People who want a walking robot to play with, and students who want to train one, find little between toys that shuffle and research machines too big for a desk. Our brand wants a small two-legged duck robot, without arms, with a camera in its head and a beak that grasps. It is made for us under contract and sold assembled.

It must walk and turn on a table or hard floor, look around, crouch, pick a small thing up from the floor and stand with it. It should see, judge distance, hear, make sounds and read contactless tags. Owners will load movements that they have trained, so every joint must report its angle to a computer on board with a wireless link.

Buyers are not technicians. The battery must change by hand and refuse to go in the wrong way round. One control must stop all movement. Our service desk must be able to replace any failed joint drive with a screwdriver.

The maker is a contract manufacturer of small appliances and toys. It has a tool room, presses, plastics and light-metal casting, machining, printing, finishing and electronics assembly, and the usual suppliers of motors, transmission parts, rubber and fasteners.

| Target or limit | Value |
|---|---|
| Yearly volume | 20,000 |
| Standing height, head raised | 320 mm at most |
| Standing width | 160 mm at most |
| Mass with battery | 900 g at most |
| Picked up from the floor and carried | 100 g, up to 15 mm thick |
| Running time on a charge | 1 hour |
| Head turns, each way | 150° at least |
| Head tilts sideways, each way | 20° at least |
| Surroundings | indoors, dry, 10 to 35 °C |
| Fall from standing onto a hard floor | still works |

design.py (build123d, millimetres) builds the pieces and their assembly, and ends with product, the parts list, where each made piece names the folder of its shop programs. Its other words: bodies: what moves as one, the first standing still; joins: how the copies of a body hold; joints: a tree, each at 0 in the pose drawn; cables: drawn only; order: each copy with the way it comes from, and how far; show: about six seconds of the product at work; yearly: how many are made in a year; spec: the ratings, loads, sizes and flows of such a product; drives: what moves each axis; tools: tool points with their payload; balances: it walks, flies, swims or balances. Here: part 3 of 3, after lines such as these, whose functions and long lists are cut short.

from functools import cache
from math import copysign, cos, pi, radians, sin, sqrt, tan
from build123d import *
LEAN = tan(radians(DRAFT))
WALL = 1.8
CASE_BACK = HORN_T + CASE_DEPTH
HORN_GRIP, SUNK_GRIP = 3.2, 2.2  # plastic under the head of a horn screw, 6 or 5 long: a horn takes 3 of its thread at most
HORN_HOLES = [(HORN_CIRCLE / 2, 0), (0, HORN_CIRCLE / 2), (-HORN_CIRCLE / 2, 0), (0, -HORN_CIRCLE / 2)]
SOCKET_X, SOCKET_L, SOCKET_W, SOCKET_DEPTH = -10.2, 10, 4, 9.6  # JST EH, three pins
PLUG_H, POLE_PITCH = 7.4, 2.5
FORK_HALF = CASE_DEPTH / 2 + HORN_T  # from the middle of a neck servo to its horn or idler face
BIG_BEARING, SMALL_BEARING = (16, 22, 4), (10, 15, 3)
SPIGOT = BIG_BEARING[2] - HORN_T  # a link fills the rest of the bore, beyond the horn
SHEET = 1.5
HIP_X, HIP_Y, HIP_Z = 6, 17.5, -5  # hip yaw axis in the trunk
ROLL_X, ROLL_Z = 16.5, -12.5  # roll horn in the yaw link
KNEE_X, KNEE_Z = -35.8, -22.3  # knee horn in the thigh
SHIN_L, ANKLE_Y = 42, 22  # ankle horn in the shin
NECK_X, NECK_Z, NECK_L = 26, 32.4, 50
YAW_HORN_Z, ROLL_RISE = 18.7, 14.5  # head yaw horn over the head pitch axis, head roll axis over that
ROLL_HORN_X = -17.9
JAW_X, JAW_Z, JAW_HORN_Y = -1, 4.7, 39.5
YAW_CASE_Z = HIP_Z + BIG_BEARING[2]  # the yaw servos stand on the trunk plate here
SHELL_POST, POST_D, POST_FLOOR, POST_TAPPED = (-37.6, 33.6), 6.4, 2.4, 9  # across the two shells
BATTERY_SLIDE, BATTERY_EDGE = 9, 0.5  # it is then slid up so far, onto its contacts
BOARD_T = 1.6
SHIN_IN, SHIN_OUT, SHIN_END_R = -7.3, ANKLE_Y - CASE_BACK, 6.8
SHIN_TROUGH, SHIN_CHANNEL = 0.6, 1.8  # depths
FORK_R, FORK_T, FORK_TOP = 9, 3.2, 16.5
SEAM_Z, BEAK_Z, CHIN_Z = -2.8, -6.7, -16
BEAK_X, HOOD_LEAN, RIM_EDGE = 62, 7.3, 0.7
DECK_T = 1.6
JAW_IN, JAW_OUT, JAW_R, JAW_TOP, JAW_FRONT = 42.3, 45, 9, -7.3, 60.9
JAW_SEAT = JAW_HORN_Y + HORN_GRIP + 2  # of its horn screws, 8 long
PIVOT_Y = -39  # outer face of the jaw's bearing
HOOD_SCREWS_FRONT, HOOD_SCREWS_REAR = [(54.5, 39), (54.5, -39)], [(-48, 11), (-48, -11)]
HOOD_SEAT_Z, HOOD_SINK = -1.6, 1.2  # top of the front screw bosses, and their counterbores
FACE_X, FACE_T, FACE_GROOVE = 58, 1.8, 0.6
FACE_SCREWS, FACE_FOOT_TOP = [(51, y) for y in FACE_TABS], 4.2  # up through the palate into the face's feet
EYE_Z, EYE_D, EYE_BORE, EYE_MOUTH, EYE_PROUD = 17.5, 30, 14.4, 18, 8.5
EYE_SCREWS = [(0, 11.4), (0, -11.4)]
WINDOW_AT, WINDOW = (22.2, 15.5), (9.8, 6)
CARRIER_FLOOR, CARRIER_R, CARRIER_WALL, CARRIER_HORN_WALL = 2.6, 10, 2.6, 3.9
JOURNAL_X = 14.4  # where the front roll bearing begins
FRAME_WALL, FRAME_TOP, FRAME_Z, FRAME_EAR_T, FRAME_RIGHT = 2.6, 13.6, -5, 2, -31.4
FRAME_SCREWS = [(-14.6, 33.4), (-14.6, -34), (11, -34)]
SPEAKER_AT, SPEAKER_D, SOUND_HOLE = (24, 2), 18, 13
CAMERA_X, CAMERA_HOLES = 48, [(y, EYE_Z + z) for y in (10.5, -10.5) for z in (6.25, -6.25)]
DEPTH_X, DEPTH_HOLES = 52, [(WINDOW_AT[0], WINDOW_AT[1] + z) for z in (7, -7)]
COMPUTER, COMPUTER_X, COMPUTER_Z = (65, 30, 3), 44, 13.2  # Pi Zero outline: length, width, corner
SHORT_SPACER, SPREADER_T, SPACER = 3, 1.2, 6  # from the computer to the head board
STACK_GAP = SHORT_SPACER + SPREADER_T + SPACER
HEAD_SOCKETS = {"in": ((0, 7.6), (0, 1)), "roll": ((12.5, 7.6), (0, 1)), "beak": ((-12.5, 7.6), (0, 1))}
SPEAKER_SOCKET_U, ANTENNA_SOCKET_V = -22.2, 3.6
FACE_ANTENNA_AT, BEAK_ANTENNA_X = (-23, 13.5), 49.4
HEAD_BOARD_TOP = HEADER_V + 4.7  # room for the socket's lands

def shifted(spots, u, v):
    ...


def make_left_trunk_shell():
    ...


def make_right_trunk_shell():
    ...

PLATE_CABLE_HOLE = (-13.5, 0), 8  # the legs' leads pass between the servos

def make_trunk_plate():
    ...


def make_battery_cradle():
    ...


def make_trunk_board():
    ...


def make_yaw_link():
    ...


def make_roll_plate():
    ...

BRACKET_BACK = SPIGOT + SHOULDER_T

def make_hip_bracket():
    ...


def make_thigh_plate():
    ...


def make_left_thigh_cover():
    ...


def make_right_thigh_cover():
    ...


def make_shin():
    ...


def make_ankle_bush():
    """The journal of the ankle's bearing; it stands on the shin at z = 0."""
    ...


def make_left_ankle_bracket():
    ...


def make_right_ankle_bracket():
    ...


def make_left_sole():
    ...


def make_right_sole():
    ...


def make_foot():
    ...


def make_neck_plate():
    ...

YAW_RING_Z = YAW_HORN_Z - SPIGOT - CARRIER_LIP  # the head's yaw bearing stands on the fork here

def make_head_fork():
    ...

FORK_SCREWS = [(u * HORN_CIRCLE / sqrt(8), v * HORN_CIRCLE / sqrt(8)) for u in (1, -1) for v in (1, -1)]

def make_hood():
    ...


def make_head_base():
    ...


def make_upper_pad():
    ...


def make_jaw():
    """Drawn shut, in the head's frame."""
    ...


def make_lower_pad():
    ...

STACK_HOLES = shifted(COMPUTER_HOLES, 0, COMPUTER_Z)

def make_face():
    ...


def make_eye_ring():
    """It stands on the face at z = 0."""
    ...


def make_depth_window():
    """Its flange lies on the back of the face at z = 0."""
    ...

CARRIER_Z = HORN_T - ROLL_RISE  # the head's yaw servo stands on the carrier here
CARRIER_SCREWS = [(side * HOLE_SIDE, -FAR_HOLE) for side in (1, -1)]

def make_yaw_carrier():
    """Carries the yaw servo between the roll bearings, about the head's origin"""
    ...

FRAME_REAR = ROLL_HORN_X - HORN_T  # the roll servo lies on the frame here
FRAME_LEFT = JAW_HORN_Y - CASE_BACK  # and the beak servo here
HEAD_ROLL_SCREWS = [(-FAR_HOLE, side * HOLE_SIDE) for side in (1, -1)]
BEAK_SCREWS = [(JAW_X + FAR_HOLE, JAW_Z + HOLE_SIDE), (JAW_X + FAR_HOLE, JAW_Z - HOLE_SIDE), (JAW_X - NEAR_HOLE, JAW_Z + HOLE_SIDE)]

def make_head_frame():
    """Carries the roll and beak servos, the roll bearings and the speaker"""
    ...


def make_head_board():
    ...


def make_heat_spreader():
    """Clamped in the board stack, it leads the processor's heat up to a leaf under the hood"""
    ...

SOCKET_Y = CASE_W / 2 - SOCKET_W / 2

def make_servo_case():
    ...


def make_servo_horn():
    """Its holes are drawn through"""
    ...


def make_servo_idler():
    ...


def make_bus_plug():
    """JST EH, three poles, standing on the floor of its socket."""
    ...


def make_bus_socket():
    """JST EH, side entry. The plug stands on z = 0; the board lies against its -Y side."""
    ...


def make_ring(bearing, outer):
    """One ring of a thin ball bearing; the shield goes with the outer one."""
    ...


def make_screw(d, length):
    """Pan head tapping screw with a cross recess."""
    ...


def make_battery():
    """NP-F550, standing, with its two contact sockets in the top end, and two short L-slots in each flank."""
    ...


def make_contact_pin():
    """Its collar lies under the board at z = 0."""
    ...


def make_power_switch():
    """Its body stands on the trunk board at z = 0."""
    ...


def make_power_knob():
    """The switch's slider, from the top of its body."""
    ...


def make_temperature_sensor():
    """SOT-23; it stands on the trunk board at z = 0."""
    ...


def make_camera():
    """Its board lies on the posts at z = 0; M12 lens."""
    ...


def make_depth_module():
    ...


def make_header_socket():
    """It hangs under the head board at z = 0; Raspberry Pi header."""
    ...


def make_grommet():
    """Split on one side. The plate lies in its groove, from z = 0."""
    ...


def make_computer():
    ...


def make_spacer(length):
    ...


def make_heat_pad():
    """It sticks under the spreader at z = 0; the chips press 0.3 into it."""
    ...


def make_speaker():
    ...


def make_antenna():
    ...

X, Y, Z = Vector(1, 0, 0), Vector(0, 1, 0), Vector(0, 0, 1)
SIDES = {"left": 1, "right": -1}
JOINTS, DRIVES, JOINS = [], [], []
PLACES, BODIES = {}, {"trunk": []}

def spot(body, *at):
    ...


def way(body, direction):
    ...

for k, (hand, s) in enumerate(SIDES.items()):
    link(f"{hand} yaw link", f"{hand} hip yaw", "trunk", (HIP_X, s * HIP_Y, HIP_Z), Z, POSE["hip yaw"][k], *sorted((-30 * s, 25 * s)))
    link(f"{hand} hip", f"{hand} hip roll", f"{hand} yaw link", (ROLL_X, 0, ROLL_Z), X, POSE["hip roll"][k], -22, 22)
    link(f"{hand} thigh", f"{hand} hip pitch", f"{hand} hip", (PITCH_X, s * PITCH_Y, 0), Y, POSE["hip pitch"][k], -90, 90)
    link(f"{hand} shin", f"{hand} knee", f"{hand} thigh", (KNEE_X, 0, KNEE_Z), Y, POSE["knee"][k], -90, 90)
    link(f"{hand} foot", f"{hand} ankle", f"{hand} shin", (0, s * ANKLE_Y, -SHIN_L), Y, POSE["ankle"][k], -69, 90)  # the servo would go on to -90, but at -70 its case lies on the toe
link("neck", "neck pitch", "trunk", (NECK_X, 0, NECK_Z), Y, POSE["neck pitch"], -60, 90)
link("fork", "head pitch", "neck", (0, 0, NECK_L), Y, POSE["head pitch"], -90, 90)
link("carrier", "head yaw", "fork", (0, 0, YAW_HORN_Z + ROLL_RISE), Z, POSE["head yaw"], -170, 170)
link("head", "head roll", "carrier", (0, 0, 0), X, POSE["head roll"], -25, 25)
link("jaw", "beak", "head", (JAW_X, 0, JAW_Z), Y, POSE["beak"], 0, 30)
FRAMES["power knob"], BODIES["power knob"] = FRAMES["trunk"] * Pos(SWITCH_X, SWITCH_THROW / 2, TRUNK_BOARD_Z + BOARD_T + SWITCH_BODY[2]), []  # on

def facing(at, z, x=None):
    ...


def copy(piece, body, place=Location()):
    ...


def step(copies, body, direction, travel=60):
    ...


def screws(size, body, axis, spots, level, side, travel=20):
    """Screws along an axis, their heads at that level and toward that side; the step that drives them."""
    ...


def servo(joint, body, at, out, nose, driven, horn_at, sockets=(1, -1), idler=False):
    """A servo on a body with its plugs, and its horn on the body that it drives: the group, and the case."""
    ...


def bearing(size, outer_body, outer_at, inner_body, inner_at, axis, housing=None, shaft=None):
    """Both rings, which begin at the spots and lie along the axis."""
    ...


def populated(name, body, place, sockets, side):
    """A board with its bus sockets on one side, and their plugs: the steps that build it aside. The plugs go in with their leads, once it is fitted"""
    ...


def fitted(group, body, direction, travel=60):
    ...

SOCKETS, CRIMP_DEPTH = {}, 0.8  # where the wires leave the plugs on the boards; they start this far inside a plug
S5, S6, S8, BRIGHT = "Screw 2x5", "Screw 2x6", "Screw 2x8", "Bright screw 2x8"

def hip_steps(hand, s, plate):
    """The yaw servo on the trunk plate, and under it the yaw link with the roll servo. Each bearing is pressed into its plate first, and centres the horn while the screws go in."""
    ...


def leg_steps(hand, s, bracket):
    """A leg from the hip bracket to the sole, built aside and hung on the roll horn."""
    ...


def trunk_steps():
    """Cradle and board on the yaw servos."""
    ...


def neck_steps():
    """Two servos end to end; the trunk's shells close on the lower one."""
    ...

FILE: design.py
def face_group():
    """The face with the eye, the sensors and the two stacked boards."""
    back, computer_top = FACE_X - FACE_T, COMPUTER_X - BOARD_T
    face, window = copy("Face", "head"), copy("Depth window", "head", facing((back, *WINDOW_AT), X))
    antenna = copy("Antenna", "head", facing((back, *FACE_ANTENNA_AT), -X))
    stacked = facing((computer_top - STACK_GAP, 0, COMPUTER_Z), -X, -Y)
    board, board_steps = populated("Head board", "head", stacked, HEAD_SOCKETS, 1)
    header = copy("Header socket", "head", stacked)
    spreader, pad = (copy(piece, "head", facing((computer_top - SHORT_SPACER, 0, COMPUTER_Z), -X, -Y)) for piece in ("Heat spreader", "Heat pad"))
    JOINS.extend([[window, face, "glue"], [antenna, face, "glue"], [header, board, "solder"], [pad, spreader, "glue"]])
    return {"group": "face", "steps": [
        {"put": [face]}, step([window, antenna], "head", -X),
        step(copy("Eye ring", "head", facing((FACE_X, 0, EYE_Z), X)), "head", X),
        screws(S6, "head", "X", shifted(EYE_SCREWS, 0, EYE_Z), back, -1),
        step([copy("Camera", "head", facing((CAMERA_X, 0, EYE_Z), X)), copy("Depth module", "head", facing((DEPTH_X, *WINDOW_AT), X))], "head", -X),
        screws(S6, "head", "X", CAMERA_HOLES, CAMERA_X - 1, -1),
        screws(S5, "head", "X", DEPTH_HOLES, DEPTH_X - 1, -1),
        step(copy("Computer", "head", facing((COMPUTER_X, 0, COMPUTER_Z), -X, -Y)), "head", -X),
        step([copy("Short spacer", "head", facing((computer_top, y, z), -X)) for y, z in STACK_HOLES], "head", -X),
        *fitted({"group": "heat spreader", "steps": [{"put": [spreader]}, step(pad, "head", X, 15)]}, "head", -X),
        step([copy("Spacer", "head", facing((computer_top - STACK_GAP + SPACER, y, z), -X)) for y, z in STACK_HOLES], "head", -X),
        *fitted({"group": "head board", "steps": [*board_steps, step(header, "head", X, 15)]}, "head", -X, 80),
        screws("Screw 2.6x20", "head", "X", STACK_HOLES, computer_top - STACK_GAP - BOARD_T, -1, 25)]}

def head_steps():
    """The head is built on its frame, and its fork is screwed to the upper neck servo."""
    shut = Pos(-JAW_X, 0, -JAW_Z)
    frame, carrier, fork = copy("Head frame", "head"), copy("Yaw carrier", "carrier"), copy("Head fork", "fork")
    base, upper_pad, hood = copy("Head base", "head"), copy("Upper pad", "head"), copy("Hood", "head")
    jaw, lower_pad = copy("Jaw", "jaw", shut), copy("Lower pad", "jaw", shut)
    antenna = copy("Antenna", "head", facing((BEAK_ANTENNA_X, 0, SEAM_Z), Z, Y))
    speaker = copy("Speaker", "head", facing((FRAME_REAR, *SPEAKER_AT), -X))
    JOINS.extend([[upper_pad, base, "snap"], [lower_pad, jaw, "glue"], [antenna, base, "glue"], [speaker, frame, "glue"]])
    beak_servo, _ = servo("beak", "head", (JAW_X, JAW_HORN_Y, JAW_Z), Y, -X, "jaw", (0, JAW_HORN_Y, 0), sockets=(1,))
    roll_servo, _ = servo("head roll", "head", (ROLL_HORN_X, 0, 0), X, Y, "carrier", (ROLL_HORN_X, 0, 0), sockets=(1,))
    yaw_servo, _ = servo("head yaw", "carrier", (0, 0, -ROLL_RISE), -Z, Y, "fork", (0, 0, YAW_HORN_Z))
    pivot = bearing("Small bearing", "head", (JAW_X, PIVOT_Y, JAW_Z), "jaw", (0, PIVOT_Y, 0), Y, shaft=jaw)
    yaw_bearing = bearing("Large bearing", "carrier", (0, 0, YAW_RING_Z - YAW_HORN_Z - ROLL_RISE), "fork", (0, 0, YAW_RING_Z), Z, carrier, fork)
    head = {"group": "head", "steps": [
        {"put": [frame]}, step(speaker, "head", -X),
        *fitted({"group": "carrier", "steps": [{"put": [carrier]}, step(yaw_bearing, "carrier", -Z)]}, "head", -Z),
        step(bearing("Large bearing", "head", (FRAME_REAR, 0, 0), "carrier", (FRAME_REAR, 0, 0), X, frame, carrier), "head", -X),
        *fitted(roll_servo, "head", -X),
        screws(S8, "head", "X", HEAD_ROLL_SCREWS, lambda y, z: FRAME_REAR + FRAME_WALL - LEAN * abs(z - FRAME_Z), 1, 12),
        screws(S8, "carrier", "X", HORN_HOLES, lambda y, z: ROLL_HORN_X + BRACKET_BACK + CARRIER_HORN_WALL - LEAN * (z - CARRIER_Z), 1, 12),
        step(bearing("Large bearing", "head", (JOURNAL_X, 0, 0), "carrier", (JOURNAL_X, 0, 0), X, frame, carrier), "head", X),
        *fitted(beak_servo, "head", Y),
        screws(S6, "head", "Y", BEAK_SCREWS, lambda x, z: FRAME_LEFT - WALL + LEAN * (z + 6), -1, 12),
        *fitted(yaw_servo, "carrier", Z),
        screws(S8, "carrier", "Z", CARRIER_SCREWS, CARRIER_Z - CARRIER_FLOOR, -1),
        step(base, "head", -Z),
        screws(S6, "head", "Z", FRAME_SCREWS, FRAME_Z, 1, 30),
        step(antenna, "head", Z), *fitted(face_group(), "head", Z),
        screws(S6, "head", "Z", FACE_SCREWS, SEAM_Z - DECK_T + HOOD_SINK, -1),
        {"group": "jaw", "steps": [{"put": [jaw]}, step(lower_pad, "jaw", Z)]},
        {"put": ["@jaw"], "turn": {"at": spot("jaw", 0, 0, 0), "axis": way("jaw", Y), "angle": 25}, "path": [way("head", Z * 1.4), way("head", X * -110)]},
        screws(S8, "jaw", "Y", HORN_HOLES, JAW_SEAT, 1),
        step(fork, "fork", -Z),
        screws(S6, "fork", "Z", FORK_SCREWS, YAW_HORN_Z - HORN_GRIP, -1, 35),
        {"put": pivot, "path": [way("head", Y * 3.6), way("head", Z * 50)]},
        step(hood, "head", Z),
        screws(S6, "head", "Z", HOOD_SCREWS_FRONT, SEAM_Z - DECK_T + HOOD_SINK, -1, 45),
        screws(S8, "head", "Z", HOOD_SCREWS_REAR, SEAM_Z - POST_FLOOR, -1),
        {"put": [upper_pad], "path": [way("head", Z * -5.6), way("head", X * 60)]}]}
    return [*fitted(head, "fork", Z), *(screws(S6, "fork", "Y", HORN_HOLES, s * (FORK_HALF + FORK_T), s) for s in SIDES.values())]


trunk_plate = copy("Trunk plate", "trunk")
hips = {hand: hip_steps(hand, s, trunk_plate) for hand, s in SIDES.items()}
grommet = copy("Grommet", "trunk", Pos(*PLATE_CABLE_HOLE[0], YAW_CASE_Z - SHEET))
ORDER = [{"put": [trunk_plate]}, *hips["left"][0], *hips["right"][0], step(grommet, "trunk", Z, 30), *trunk_steps(), *neck_steps(),
         *(one for hand, s in SIDES.items() for one in leg_steps(hand, s, hips[hand][1])), *head_steps(),
         {"put": [battery := copy("Battery", "trunk")], "path": [way("trunk", Z * -BATTERY_SLIDE), way("trunk", X * -60)]}]
JOINS.extend([[battery, "Battery cradle-1", "snap"], [grommet, trunk_plate, "snap"]])


# Leads. A station is (body, point, heading, step from wire to wire), in that body's frame. Runs under the covers

CABLES = []
WIRE = 1.4  # AWG 22, for the 3 A of a JST EH plug
WIRES_AT = CASE_BACK - SOCKET_DEPTH + PLUG_H - CRIMP_DEPTH  # wires leave a servo's plug this far behind its horn face
OVER_BACK = CASE_BACK + 0.85  # and lie on its back here
P, B = POLE_PITCH, 1.5  # from wire to wire at a plug, and in a bundle


def lead(d, *stations, wires=3, hand=1, finish="black rubber"):
    """Wires side by side through the stations; hand=-1 mirrors those of the left leg."""
    flip = lambda v: Vector(v[0], v[1] * hand, v[2])
    for k in range(wires):
        through = [[body, spot(body, *flip(tuple(Vector(at) + Vector(apart) * (k - (wires - 1) / 2)))), way(body, flip(tuple(heading)).normalized())] for body, at, heading, apart in stations]
        CABLES.append({"d": d, "finish": finish, "through": through})


def leg_leads(hand, s):
    yaw, thigh, shin = f"{hand} yaw link", f"{hand} thigh", f"{hand} shin"
    yaw_x, yaw_z = HIP_X + SOCKET_X, HIP_Z + SPIGOT + WIRES_AT
    roll_x, roll_z = ROLL_X - WIRES_AT, ROLL_Z + SOCKET_X
    knee_z, hole_x, channel = KNEE_Z - SOCKET_X, PLATE_CABLE_HOLE[0][0], SHIN_OUT - SHIN_CHANNEL / 2
    lead(WIRE, ("trunk", SOCKETS["left"], Y, X * P), ("trunk", (yaw_x, HIP_Y + SOCKET_Y, yaw_z), -Z, X * P), hand=s)
    lead(WIRE, ("trunk", (yaw_x, HIP_Y - SOCKET_Y, yaw_z), Z, X * P),
         ("trunk", (yaw_x - 0.5, 5.3, yaw_z + 4.4), (-0.2, -1, 0), X * P),
         ("trunk", (yaw_x - 2, 1.1, yaw_z), (-0.3, 0, -1), X * 2),
         ("trunk", (hole_x, 1.1, YAW_CASE_Z), -Z, X * B),
         (yaw, (roll_x - 10, -11, roll_z + 2), (0.7, 0.4, -0.6), (1, 0, 1.4)),
         (yaw, (roll_x, -SOCKET_Y, roll_z), X, Z * P), hand=s)
    lead(WIRE, (yaw, (roll_x, SOCKET_Y, roll_z), -X, Z * P),
         (yaw, (roll_x - 10.5, 9, roll_z + 6.5), (-0.4, 0.3, 1), (1.5, 0, 0.6)),  # slack for the hip's whole swing
         (yaw, (roll_x - 11.5, 15.2, roll_z + 12), Y, X * B),
         (yaw, (roll_x - 10, 20.5, roll_z + 3), (0.2, 0.1, -1), X * B),
         (thigh, (SOCKET_X - 5, 3, -14), Y, X * B),
         (thigh, (SOCKET_X, WIRES_AT - 0.3, -15.8), Y, X * P),
         (thigh, (SOCKET_X, OVER_BACK, -12), Z, X * P),
         (thigh, (SOCKET_X, WIRES_AT - 0.3, -SOCKET_Y), -Y, X * P), hand=s)
    lead(WIRE, (thigh, (SOCKET_X, WIRES_AT - 0.3, SOCKET_Y), Y, X * P),
         (thigh, (SOCKET_X, OVER_BACK, 4), -Z, X * P),
         (thigh, (SOCKET_X - 7, OVER_BACK, -2.5), -X, Z * -B),
         (thigh, (KNEE_X - 4, OVER_BACK, knee_z), -X, Z * -P),
         (thigh, (KNEE_X - SOCKET_Y, WIRES_AT - 0.3, knee_z), -Y, Z * -P), hand=s)
    lead(WIRE, (thigh, (KNEE_X + SOCKET_Y, WIRES_AT - 0.3, knee_z), Y, Z * P),
         (thigh, (KNEE_X + 11.2, OVER_BACK, knee_z - 3), (1, 0, -1), (0.4, 0, 2.2)),
         (thigh, (KNEE_X + 13.4, WIRES_AT - 1, knee_z - 6), -Y, (0.2, 0, 1.9)),
         (thigh, (KNEE_X + 13.8, 2.2, KNEE_Z + 3.5), (0, -1, 0.3), Z * B),
         (thigh, (KNEE_X + 11.2, -0.4, KNEE_Z + 9.4), (-0.6, -0.1, 0.8), (-0.9, 0.6, -0.5)),
         (thigh, (KNEE_X + 6.5, -5.2, KNEE_Z + 13), -Y, X * -B),  # over the knee, clear of the shin's whole swing
         (shin, (3.5, -12.5, 1), (-0.4, 0, -1), X * -B),
         (shin, (0, -8, -14.5), (0, 0.65, -0.75), X * -B),
         (shin, (0, channel, -21.5), -Z, X * -B),
         (shin, (-s * 5, channel - 0.1, -SHIN_L - SOCKET_X + 2.8), (-s, 0, -1), (-0.3, 0, 2.3 * s)),
         (shin, (-s * SOCKET_Y, ANKLE_Y - WIRES_AT + 0.3, -SHIN_L - SOCKET_X), Y, Z * P * s), hand=s)


def neck_leads():
    """The loops hang on the right of the neck."""
    y, low, high = FORK_HALF - WIRES_AT, -SOCKET_X, NECK_L + SOCKET_X
    lead(WIRE, ("trunk", SOCKETS["neck"], X, Y * P),
         ("trunk", (9.6, -6, 26.2), (0, -1, -0.1), (1.3, 0, -0.9)),
         ("trunk", (10.4, -13.4, 31), Z, X * B),  # up between servo and shell, clear of the neck's whole swing
         ("trunk", (11.6, -14, 41), (0, -0.3, 1), X * B),
         ("trunk", (6, -23, 44), (-1, -0.5, 0), (0.7, -1.3, 0)),
         ("trunk", (-1, -20, 47), (0.4, 0.6, 0.6), (-1.1, 0, 1)),
         ("neck", (-12.4, -13.4, low + 3), (0.8, 0, -0.6), (1, 0, 1.5)),
         ("neck", (-SOCKET_Y, y, low), Y, Z * P))
    lead(WIRE, ("neck", (SOCKET_Y, y, low), -Y, Z * P),
         ("neck", (SOCKET_Y - 4, -17.4, NECK_L / 2), Z, (-1.4, 0.6, 0)),
         ("neck", (SOCKET_Y, y, high), Y, Z * -P))
    lead(WIRE, ("neck", (-SOCKET_Y, y, high), -Y, Z * P),
         ("neck", (-7, -36, NECK_L + 4), Z, (0, 4.4, 0)),
         ("carrier", (-13.4, -21, CARRIER_Z - 1), (0, 0.5, 1), Y * 1.7),
         ("carrier", (-14.6, -22, 9), (0, -0.2, 1), Y * 1.7),
         ("carrier", (-5, -26, 19), X, Y * 1.7),  # spare loop, which the head draws out as it turns
         ("carrier", (4.5, -19, 20), Y, X * -1.7),
         ("carrier", (-1.5, SOCKET_X - 0.8, 18), (-1, 0.1, -0.3), Y * -1.9),
         ("carrier", (-SOCKET_Y, SOCKET_X, WIRES_AT - ROLL_RISE), -Z, Y * -P))


def head_leads():
    board_x, board_top, board_end = COMPUTER_X - 2 * BOARD_T - STACK_GAP - 1.5, COMPUTER_Z + HEAD_BOARD_TOP, COMPUTER[0] / 2
    none, pair = (0, 0, 0), 0.9
    lead(WIRE, ("carrier", (SOCKET_Y, SOCKET_X, WIRES_AT - ROLL_RISE), Z, Y * P),
         ("head", (22.5, -1.5, 32.2), (1, 0.2, 0.1), Y * 2),
         ("head", SOCKETS["in"], -Z, Y * P))
    lead(WIRE, ("head", SOCKETS["roll"], Z, Y * P),
         ("head", (23, -12.5, 32.2), -X, Y * 2),
         ("head", (-22, -10.5, 24), (-1, 0, -0.35), Y * 1.7),
         ("head", (-44.8, SOCKET_X, 12), (-0.1, 0, -1), Y * P),
         ("head", (ROLL_HORN_X - WIRES_AT, SOCKET_X, SOCKET_Y), X, Y * P))
    lead(WIRE, ("head", SOCKETS["beak"], Z, Y * P),
         ("head", (23, 12.5, 32.2), -X, Y * 2),
         ("head", (JAW_X - SOCKET_X, 9.5, 19), -Z, X * -2),
         ("head", (JAW_X - SOCKET_X, JAW_HORN_Y - WIRES_AT, JAW_Z + SOCKET_Y), Y, X * -P))
    lead(0.3, ("head", (CAMERA_X - 0.5, -12.5, EYE_Z), -Y, none),
         ("head", (COMPUTER_X + 1.8, -board_end, COMPUTER_Z), -Y, none),
         ("head", (COMPUTER_X - 0.2, -board_end - 2, COMPUTER_Z), -X, none),
         ("head", (COMPUTER_X - BOARD_T - 0.6, 0.5 - board_end, COMPUTER_Z), Y, none), wires=1, finish="white plastic")
    lead(WIRE, ("head", (DEPTH_X - 1, *WINDOW_AT), -X, none),
         ("head", (COMPUTER_X + 2, 29, 14.5), Y, none),
         ("head", (37, 38.5, COMPUTER_Z), -X, none),
         ("head", (board_x, board_end, COMPUTER_Z), -Y, none), wires=1)
    lead(0.8, ("head", (FRAME_REAR - 1.6, SPEAKER_AT[0], SPEAKER_AT[1] + SPEAKER_D / 2), Z, Y * pair),
         ("head", (-14, 24, 19), (1, 0, 0.3), Y * pair),
         ("head", (24.5, -SPEAKER_SOCKET_U, 32.4), X, Y * pair),
         ("head", (board_x, -SPEAKER_SOCKET_U, board_top), -Z, Y * pair), wires=2)
    lead(0.6, ("head", (FACE_X - FACE_T - 0.4, FACE_ANTENNA_AT[0] - 7, FACE_ANTENNA_AT[1] + 3), -X, Z * pair),
         ("head", (38, -38, COMPUTER_Z + ANTENNA_SOCKET_V), -X, Z * pair),
         ("head", (board_x, -board_end, COMPUTER_Z + ANTENNA_SOCKET_V), Y, Z * pair), wires=2)
    lead(0.6, ("head", (BEAK_ANTENNA_X, -9, SEAM_Z + 0.6), -Y, X * pair),
         ("head", (BEAK_ANTENNA_X - 3.4, -19, SEAM_Z + 0.5), (-0.1, -1, 0), X * pair),
         ("head", (BEAK_ANTENNA_X - 3.4, -33, SEAM_Z + 0.6), -Y, X * pair),
         ("head", (37, -39, 6), (-0.8, 0, 0.6), (0.5, 0, 0.7)),
         ("head", (board_x, -board_end, COMPUTER_Z - ANTENNA_SOCKET_V), Y, Z * pair), wires=2)


for hand, s in SIDES.items():
    leg_leads(hand, s)
neck_leads()
head_leads()


# The product
LAVENDER, YELLOW, PURPLE, GREY, BLACK = "#c4a8dc plastic", "#f8d21c plastic", "#9468c0 rubber", "#aaa498 plastic", "#222324 plastic"
SERVO, LARGE, SMALL = "Dynamixel XL330-M288-T bus servo, 6 V, 288:1, 0.6 N m", "ball bearing 16 x 22 x 4 ZZ", "ball bearing 6700 ZZ, 10 x 15 x 3"
SWITCH = "slide switch SS-12D07-VG4, one pole, 30 V 0.3 A"
MADE = {
    "Hood": ("PC-ABS", LAVENDER), "Head base": ("PC-ABS", YELLOW), "Jaw": ("PC-ABS", YELLOW), "Upper pad": ("TPU", PURPLE), "Lower pad": ("TPU", PURPLE),
    "Face": ("ABS", "#a4a8a6 plastic"), "Eye ring": ("ABS", "#a6e4f0 plastic"), "Depth window": ("PC", "#101012 plastic"),
    "Head frame": ("PA6-GF30", BLACK), "Yaw carrier": ("PA6-GF30", BLACK), "Head board": ("FR4", "green"), "Heat spreader": ("aluminium 1050-H14", "black anodised aluminium"),
    "Head fork": ("PA6-GF30", GREY), "Neck plate": ("PA6-GF30", GREY),
    "Left trunk shell": ("PC-ABS", LAVENDER), "Right trunk shell": ("PC-ABS", LAVENDER), "Trunk plate": ("aluminium 5052-H32", "black anodised aluminium"),
    "Battery cradle": ("PC-ABS", GREY), "Trunk board": ("FR4", "black"),
    "Yaw link": ("PA6-GF30", BLACK), "Roll plate": ("PA6-GF30", BLACK), "Hip bracket": ("PA6-GF30", GREY),
    "Thigh plate": ("aluminium 5052-H32", "black anodised aluminium"), "Left thigh cover": ("PC-ABS", LAVENDER), "Right thigh cover": ("PC-ABS", LAVENDER),
    "Shin": ("PA6-GF30", GREY), "Ankle bush": ("PA6-GF30", GREY), "Left ankle bracket": ("PC-ABS", YELLOW), "Right ankle bracket": ("PC-ABS", YELLOW),
    "Foot": ("PC-ABS", YELLOW), "Left sole": ("TPU", PURPLE), "Right sole": ("TPU", PURPLE),
}
SCREWS = {S5: (2, 5), S6: (2, 6), S8: (2, 8), BRIGHT: (2, 8), "Bright screw 2.6x8": (2.6, 8), "Screw 2.6x12": (2.6, 12), "Screw 2.6x20": (2.6, 20)}
BOUGHT = {
    "Servo case": {"bought": SERVO, "material": "PA6-GF30", "finish": BLACK, "grams": 17},
    "Servo horn": {"bought": SERVO, "material": "PA6-GF30", "finish": BLACK, "grams": 1},
    "Servo idler": {"bought": "idler disc for the XL330", "material": "PA6-GF30", "finish": BLACK, "grams": 1},
    "Bus plug": {"bought": "JST EHR-3 plug, 3 A", "material": "PA6", "finish": "#f0eee4 plastic", "grams": 0.3},
    "Bus socket": {"bought": "JST S3B-EH socket, side entry, tinned brass pins, 3 A", "material": "PA6", "finish": "#f0eee4 plastic", "grams": 0.3},
    "Large bearing outer ring": {"bought": LARGE, "material": "bearing steel 100Cr6", "finish": "steel", "grams": 2.2},
    "Large bearing inner ring": {"bought": LARGE, "material": "bearing steel 100Cr6", "finish": "steel", "grams": 1.4},
    "Small bearing outer ring": {"bought": SMALL, "material": "bearing steel 100Cr6", "finish": "steel", "grams": 0.9},
    "Small bearing inner ring": {"bought": SMALL, "material": "bearing steel 100Cr6", "finish": "steel", "grams": 0.6},
    "Battery": {"bought": "NP-F550 lithium-ion battery pack 7.4 V 2600 mAh with protection and thermistor", "material": "ABS", "finish": BLACK, "grams": 99},
    "Contact pin": {"bought": "gold-plated solder pin 2.4 mm, 10 A", "material": "brass C360", "finish": "brass"},
    "Camera": {"bought": "wide-angle camera module, M12 lens, MIPI CSI, 3.3 V 0.5 W", "material": "ABS", "finish": "#0c0d10 plastic", "grams": 7},
    "Depth module": {"bought": "8 x 8 time-of-flight sensor module VL53L5CX, I2C, 3.3 V 0.3 W", "material": "FR4", "finish": BLACK, "grams": 1},
    "Computer": {"bought": "single-board computer 65 x 30, RK3566, 1 GB, Wi-Fi, 5 V 3 W", "material": "FR4", "finish": "#1f6b3a plastic", "grams": 13},
    "Header socket": {"bought": "surface-mount socket strip 2 x 20, 2.54 pitch, 7.5 high, gold-plated contacts", "material": "PA6-GF30", "finish": BLACK, "grams": 2},
    "Grommet": {"bought": "split rubber grommet 6 x 8 x 1.5", "material": "rubber EPDM", "finish": "black rubber"},
    "Spacer": {"bought": "nylon spacer 2.8 x 4.8 x 6", "material": "PA6", "finish": "white plastic"},
    "Short spacer": {"bought": "nylon spacer 2.8 x 4.8 x 3", "material": "PA6", "finish": "white plastic"},
    "Heat pad": {"bought": "self-adhesive thermal pad 30 x 14 x 2, 3 W/mK", "material": "silicone", "finish": "grey rubber", "grams": 2},
    "Power switch": {"bought": SWITCH, "material": "steel DC01", "finish": "zinc steel", "grams": 0.5},
    "Power knob": {"bought": SWITCH, "material": "PA6", "finish": BLACK, "grams": 0.1},
    "Temperature sensor": {"bought": "analogue temperature sensor, SOT-23, up to 125 C", "material": "FR4", "finish": BLACK, "grams": 0.01},
    "Speaker": {"bought": "speaker 18 mm, 8 ohm 1 W, with adhesive gasket", "material": "ABS", "finish": BLACK, "grams": 2.5},
    "Antenna": {"bought": "self-adhesive NFC antenna 20 x 13", "material": "PET", "finish": "#b06a20 plastic", "grams": 0.3},
    **{name: {"bought": f"TAPPING {d}x{length}", "finish": "zinc steel" if name.startswith("Bright") else "blackened steel"} for name, (d, length) in SCREWS.items()},
}


def legs(hip, knee, ankle):
    return {f"{hand} {joint}": angle for hand in SIDES for joint, angle in (("hip pitch", hip), ("knee", knee), ("ankle", ankle))}


REST = {drive["joint"]: 0 for drive in DRIVES}
SHOW = [
    {"move": {"head roll": 22, "beak": -20}, "seconds": 0.5},
    {"move": {"head roll": 5}, "seconds": 0.2},
    {"move": {"head yaw": 55}, "seconds": 0.4},
    {"move": {"head yaw": -55, "head pitch": 12}, "seconds": 0.7},
    {"move": {"head yaw": 0}, "seconds": 0.3},
    {"move": {**REST, "left hip pitch": 14, "left knee": -42, "left ankle": 28, "left hip yaw": 12, "left hip roll": 8, "right hip roll": -5}, "seconds": 0.6},
    {"move": REST, "seconds": 0.4},
    {"move": {"right hip pitch": 14, "right knee": -42, "right ankle": 28, "right hip yaw": -12, "right hip roll": -8, "left hip roll": 5}, "seconds": 0.6},
    {"move": REST, "seconds": 0.4},
    {"move": {**legs(-65, -44, 62), "neck pitch": 82, "head pitch": -54, "head roll": 5, "beak": 4}, "seconds": 1.2},  # soles flat, head 66 degrees down: the beak meets the floor before the eye
    {"move": {"beak": -20}, "seconds": 0.4},
    {"move": {**legs(-60, -27, 57), "neck pitch": 78, "head pitch": -42}, "seconds": 0.5},  # the knees rise first, so that the weight stays over the soles
    {"move": {**legs(-42, -18, 46), "neck pitch": 30, "head pitch": -20}, "seconds": 0.6},
    {"move": {**legs(0, 0, 0), "neck pitch": -25, "head pitch": 25}, "seconds": 0.7},  # it carries with the head drawn back, within the knees' rated torque
]


def copies(piece, shape):
    return [place * shape for place in PLACES[piece]]


product = {
    "name": "Biped robot",
    "yearly": 20000,
    "pieces": {**{name: {"folder": name.lower().replace(" ", "_"), "material": material, "finish": finish} for name, (material, finish) in MADE.items()}, **BOUGHT},
    "bodies": BODIES,
    "joins": JOINS,
    "joints": JOINTS,
    "drives": DRIVES,
    "tools": [{"on": "Jaw-1", "at": spot("jaw", BEAK_X - JAW_X - 6, 0, JAW_TOP - JAW_Z), "payload_kg": 0.1}],
    "balances": True,
    # Supply: battery, 7.4 V (6.5 to 8.4), 9 A at most > contact pins > trunk board: 10 A fuse, and three 6 V converters, each held to 3 A by its own shunt and current loop.
    #   The slide switch on the trunk's back, clear of every joint, shuts the converters off and so stops all drives; so does taking the battery out. The servos have no brakes.
    #   Under 7.2 V at the battery the rails sag below 6 V, and the servos weaken with them. The trunk's controller reports the battery's voltage; at 6.5 V the robot sits down and shuts down.
    # Each chain has five servos on three wires (1 ground, 2 supply, 3 data), pin for pin; plugs and wires are rated 3 A. Each servo holds its motor's driver and its encoder.
    #   Any one may take its 1.7 A (0.6 N m) while the others share the rest; the computer shares the current out, and the current loop holds the limit if it doesn't.
    #   Legs: trunk board > hip yaw > hip roll > hip pitch > knee > ankle. Lifting 100 g takes 1.8 A a leg.
    #   Head: trunk board > neck pitch > head pitch > head yaw > head board > head roll, and > beak. Lifting 100 g takes 1.5 A, and the head board 1 A.
    # Trunk board: 3.3 V 50 mA for its inertial sensor, its temperature sensor and the controller that answers on the bus.
    #   When the converters grow too hot, the controller lowers the limit of their current loops.
    # Head board: a step-up stage and a step-down stage give 5 V 1.2 A for the computer (header) and the amplifier. The head's chain arrives with 4.7 V on an empty battery at 3 A;
    #   the step-up stage runs down to 2.5 V, and overloaded servos drop out before it, at 3.5 V. 3.3 V 0.5 A, of which 0.21 A are used, for bus driver,
    #   inertial sensor, microphone, NFC reader (two leads to each antenna) and depth module (four-core lead). Speaker: two leads. Camera: ribbon from the computer.
    "cables": CABLES,
    "order": ORDER,
    "show": SHOW,
    "spec": {"grams": 785, "volts": 7.4, "watts": 18, "run_hours": 1},
}

if __name__ == "__main__":
    assembly = Compound(children=[
        *copies("Hood", make_hood()),  # Hood
        *copies("Head base", make_head_base()),  # Head base
        *copies("Jaw", make_jaw()),  # Jaw
        *copies("Upper pad", make_upper_pad()),  # Upper pad
        *copies("Lower pad", make_lower_pad()),  # Lower pad
        *copies("Face", make_face()),  # Face
        *copies("Eye ring", make_eye_ring()),  # Eye ring
        *copies("Depth window", make_depth_window()),  # Depth window
        *copies("Head frame", make_head_frame()),  # Head frame
        *copies("Yaw carrier", make_yaw_carrier()),  # Yaw carrier
        *copies("Head board", make_head_board()),  # Head board
        *copies("Heat spreader", make_heat_spreader()),  # Heat spreader
        *copies("Head fork", make_head_fork()),  # Head fork
        *copies("Neck plate", make_neck_plate()),  # Neck plate
        *copies("Left trunk shell", make_left_trunk_shell()),  # Left trunk shell
        *copies("Right trunk shell", make_right_trunk_shell()),  # Right trunk shell
        *copies("Trunk plate", make_trunk_plate()),  # Trunk plate
        *copies("Battery cradle", make_battery_cradle()),  # Battery cradle
        *copies("Trunk board", make_trunk_board()),  # Trunk board
        *copies("Yaw link", make_yaw_link()),  # Yaw link
        *copies("Roll plate", make_roll_plate()),  # Roll plate
        *copies("Hip bracket", make_hip_bracket()),  # Hip bracket
        *copies("Thigh plate", make_thigh_plate()),  # Thigh plate
        *copies("Left thigh cover", make_left_thigh_cover()),  # Left thigh cover
        *copies("Right thigh cover", make_right_thigh_cover()),  # Right thigh cover
        *copies("Shin", make_shin()),  # Shin
        *copies("Ankle bush", make_ankle_bush()),  # Ankle bush
        *copies("Left ankle bracket", make_left_ankle_bracket()),  # Left ankle bracket
        *copies("Right ankle bracket", make_right_ankle_bracket()),  # Right ankle bracket
        *copies("Foot", make_foot()),  # Foot
        *copies("Left sole", make_left_sole()),  # Left sole
        *copies("Right sole", make_right_sole()),  # Right sole
        *copies("Servo case", make_servo_case()),  # Servo case
        *copies("Servo horn", make_servo_horn()),  # Servo horn
        *copies("Servo idler", make_servo_idler()),  # Servo idler
        *copies("Bus plug", make_bus_plug()),  # Bus plug
        *copies("Bus socket", make_bus_socket()),  # Bus socket
        *copies("Large bearing outer ring", make_ring(BIG_BEARING, outer=True)),  # Large bearing outer ring
        *copies("Large bearing inner ring", make_ring(BIG_BEARING, outer=False)),  # Large bearing inner ring
        *copies("Small bearing outer ring", make_ring(SMALL_BEARING, outer=True)),  # Small bearing outer ring
        *copies("Small bearing inner ring", make_ring(SMALL_BEARING, outer=False)),  # Small bearing inner ring
        *copies("Battery", make_battery()),  # Battery
        *copies("Contact pin", make_contact_pin()),  # Contact pin
        *copies("Camera", make_camera()),  # Camera
        *copies("Depth module", make_depth_module()),  # Depth module
        *copies("Computer", make_computer()),  # Computer
        *copies("Header socket", make_header_socket()),  # Header socket
        *copies("Grommet", make_grommet()),  # Grommet
        *copies("Spacer", make_spacer(SPACER)),  # Spacer
        *copies("Short spacer", make_spacer(SHORT_SPACER)),  # Short spacer
        *copies("Heat pad", make_heat_pad()),  # Heat pad
        *copies("Power switch", make_power_switch()),  # Power switch
        *copies("Power knob", make_power_knob()),  # Power knob
        *copies("Temperature sensor", make_temperature_sensor()),  # Temperature sensor
        *copies("Speaker", make_speaker()),  # Speaker
        *copies("Antenna", make_antenna()),  # Antenna
        *copies("Screw 2x5", make_screw(2, 5)),  # Screw 2x5
        *copies("Screw 2x6", make_screw(2, 6)),  # Screw 2x6
        *copies("Screw 2x8", make_screw(2, 8)),  # Screw 2x8
        *copies("Bright screw 2x8", make_screw(2, 8)),  # Bright screw 2x8
        *copies("Bright screw 2.6x8", make_screw(2.6, 8)),  # Bright screw 2.6x8
        *copies("Screw 2.6x12", make_screw(2.6, 12)),  # Screw 2.6x12
        *copies("Screw 2.6x20", make_screw(2.6, 20)),  # Screw 2.6x20
    ])
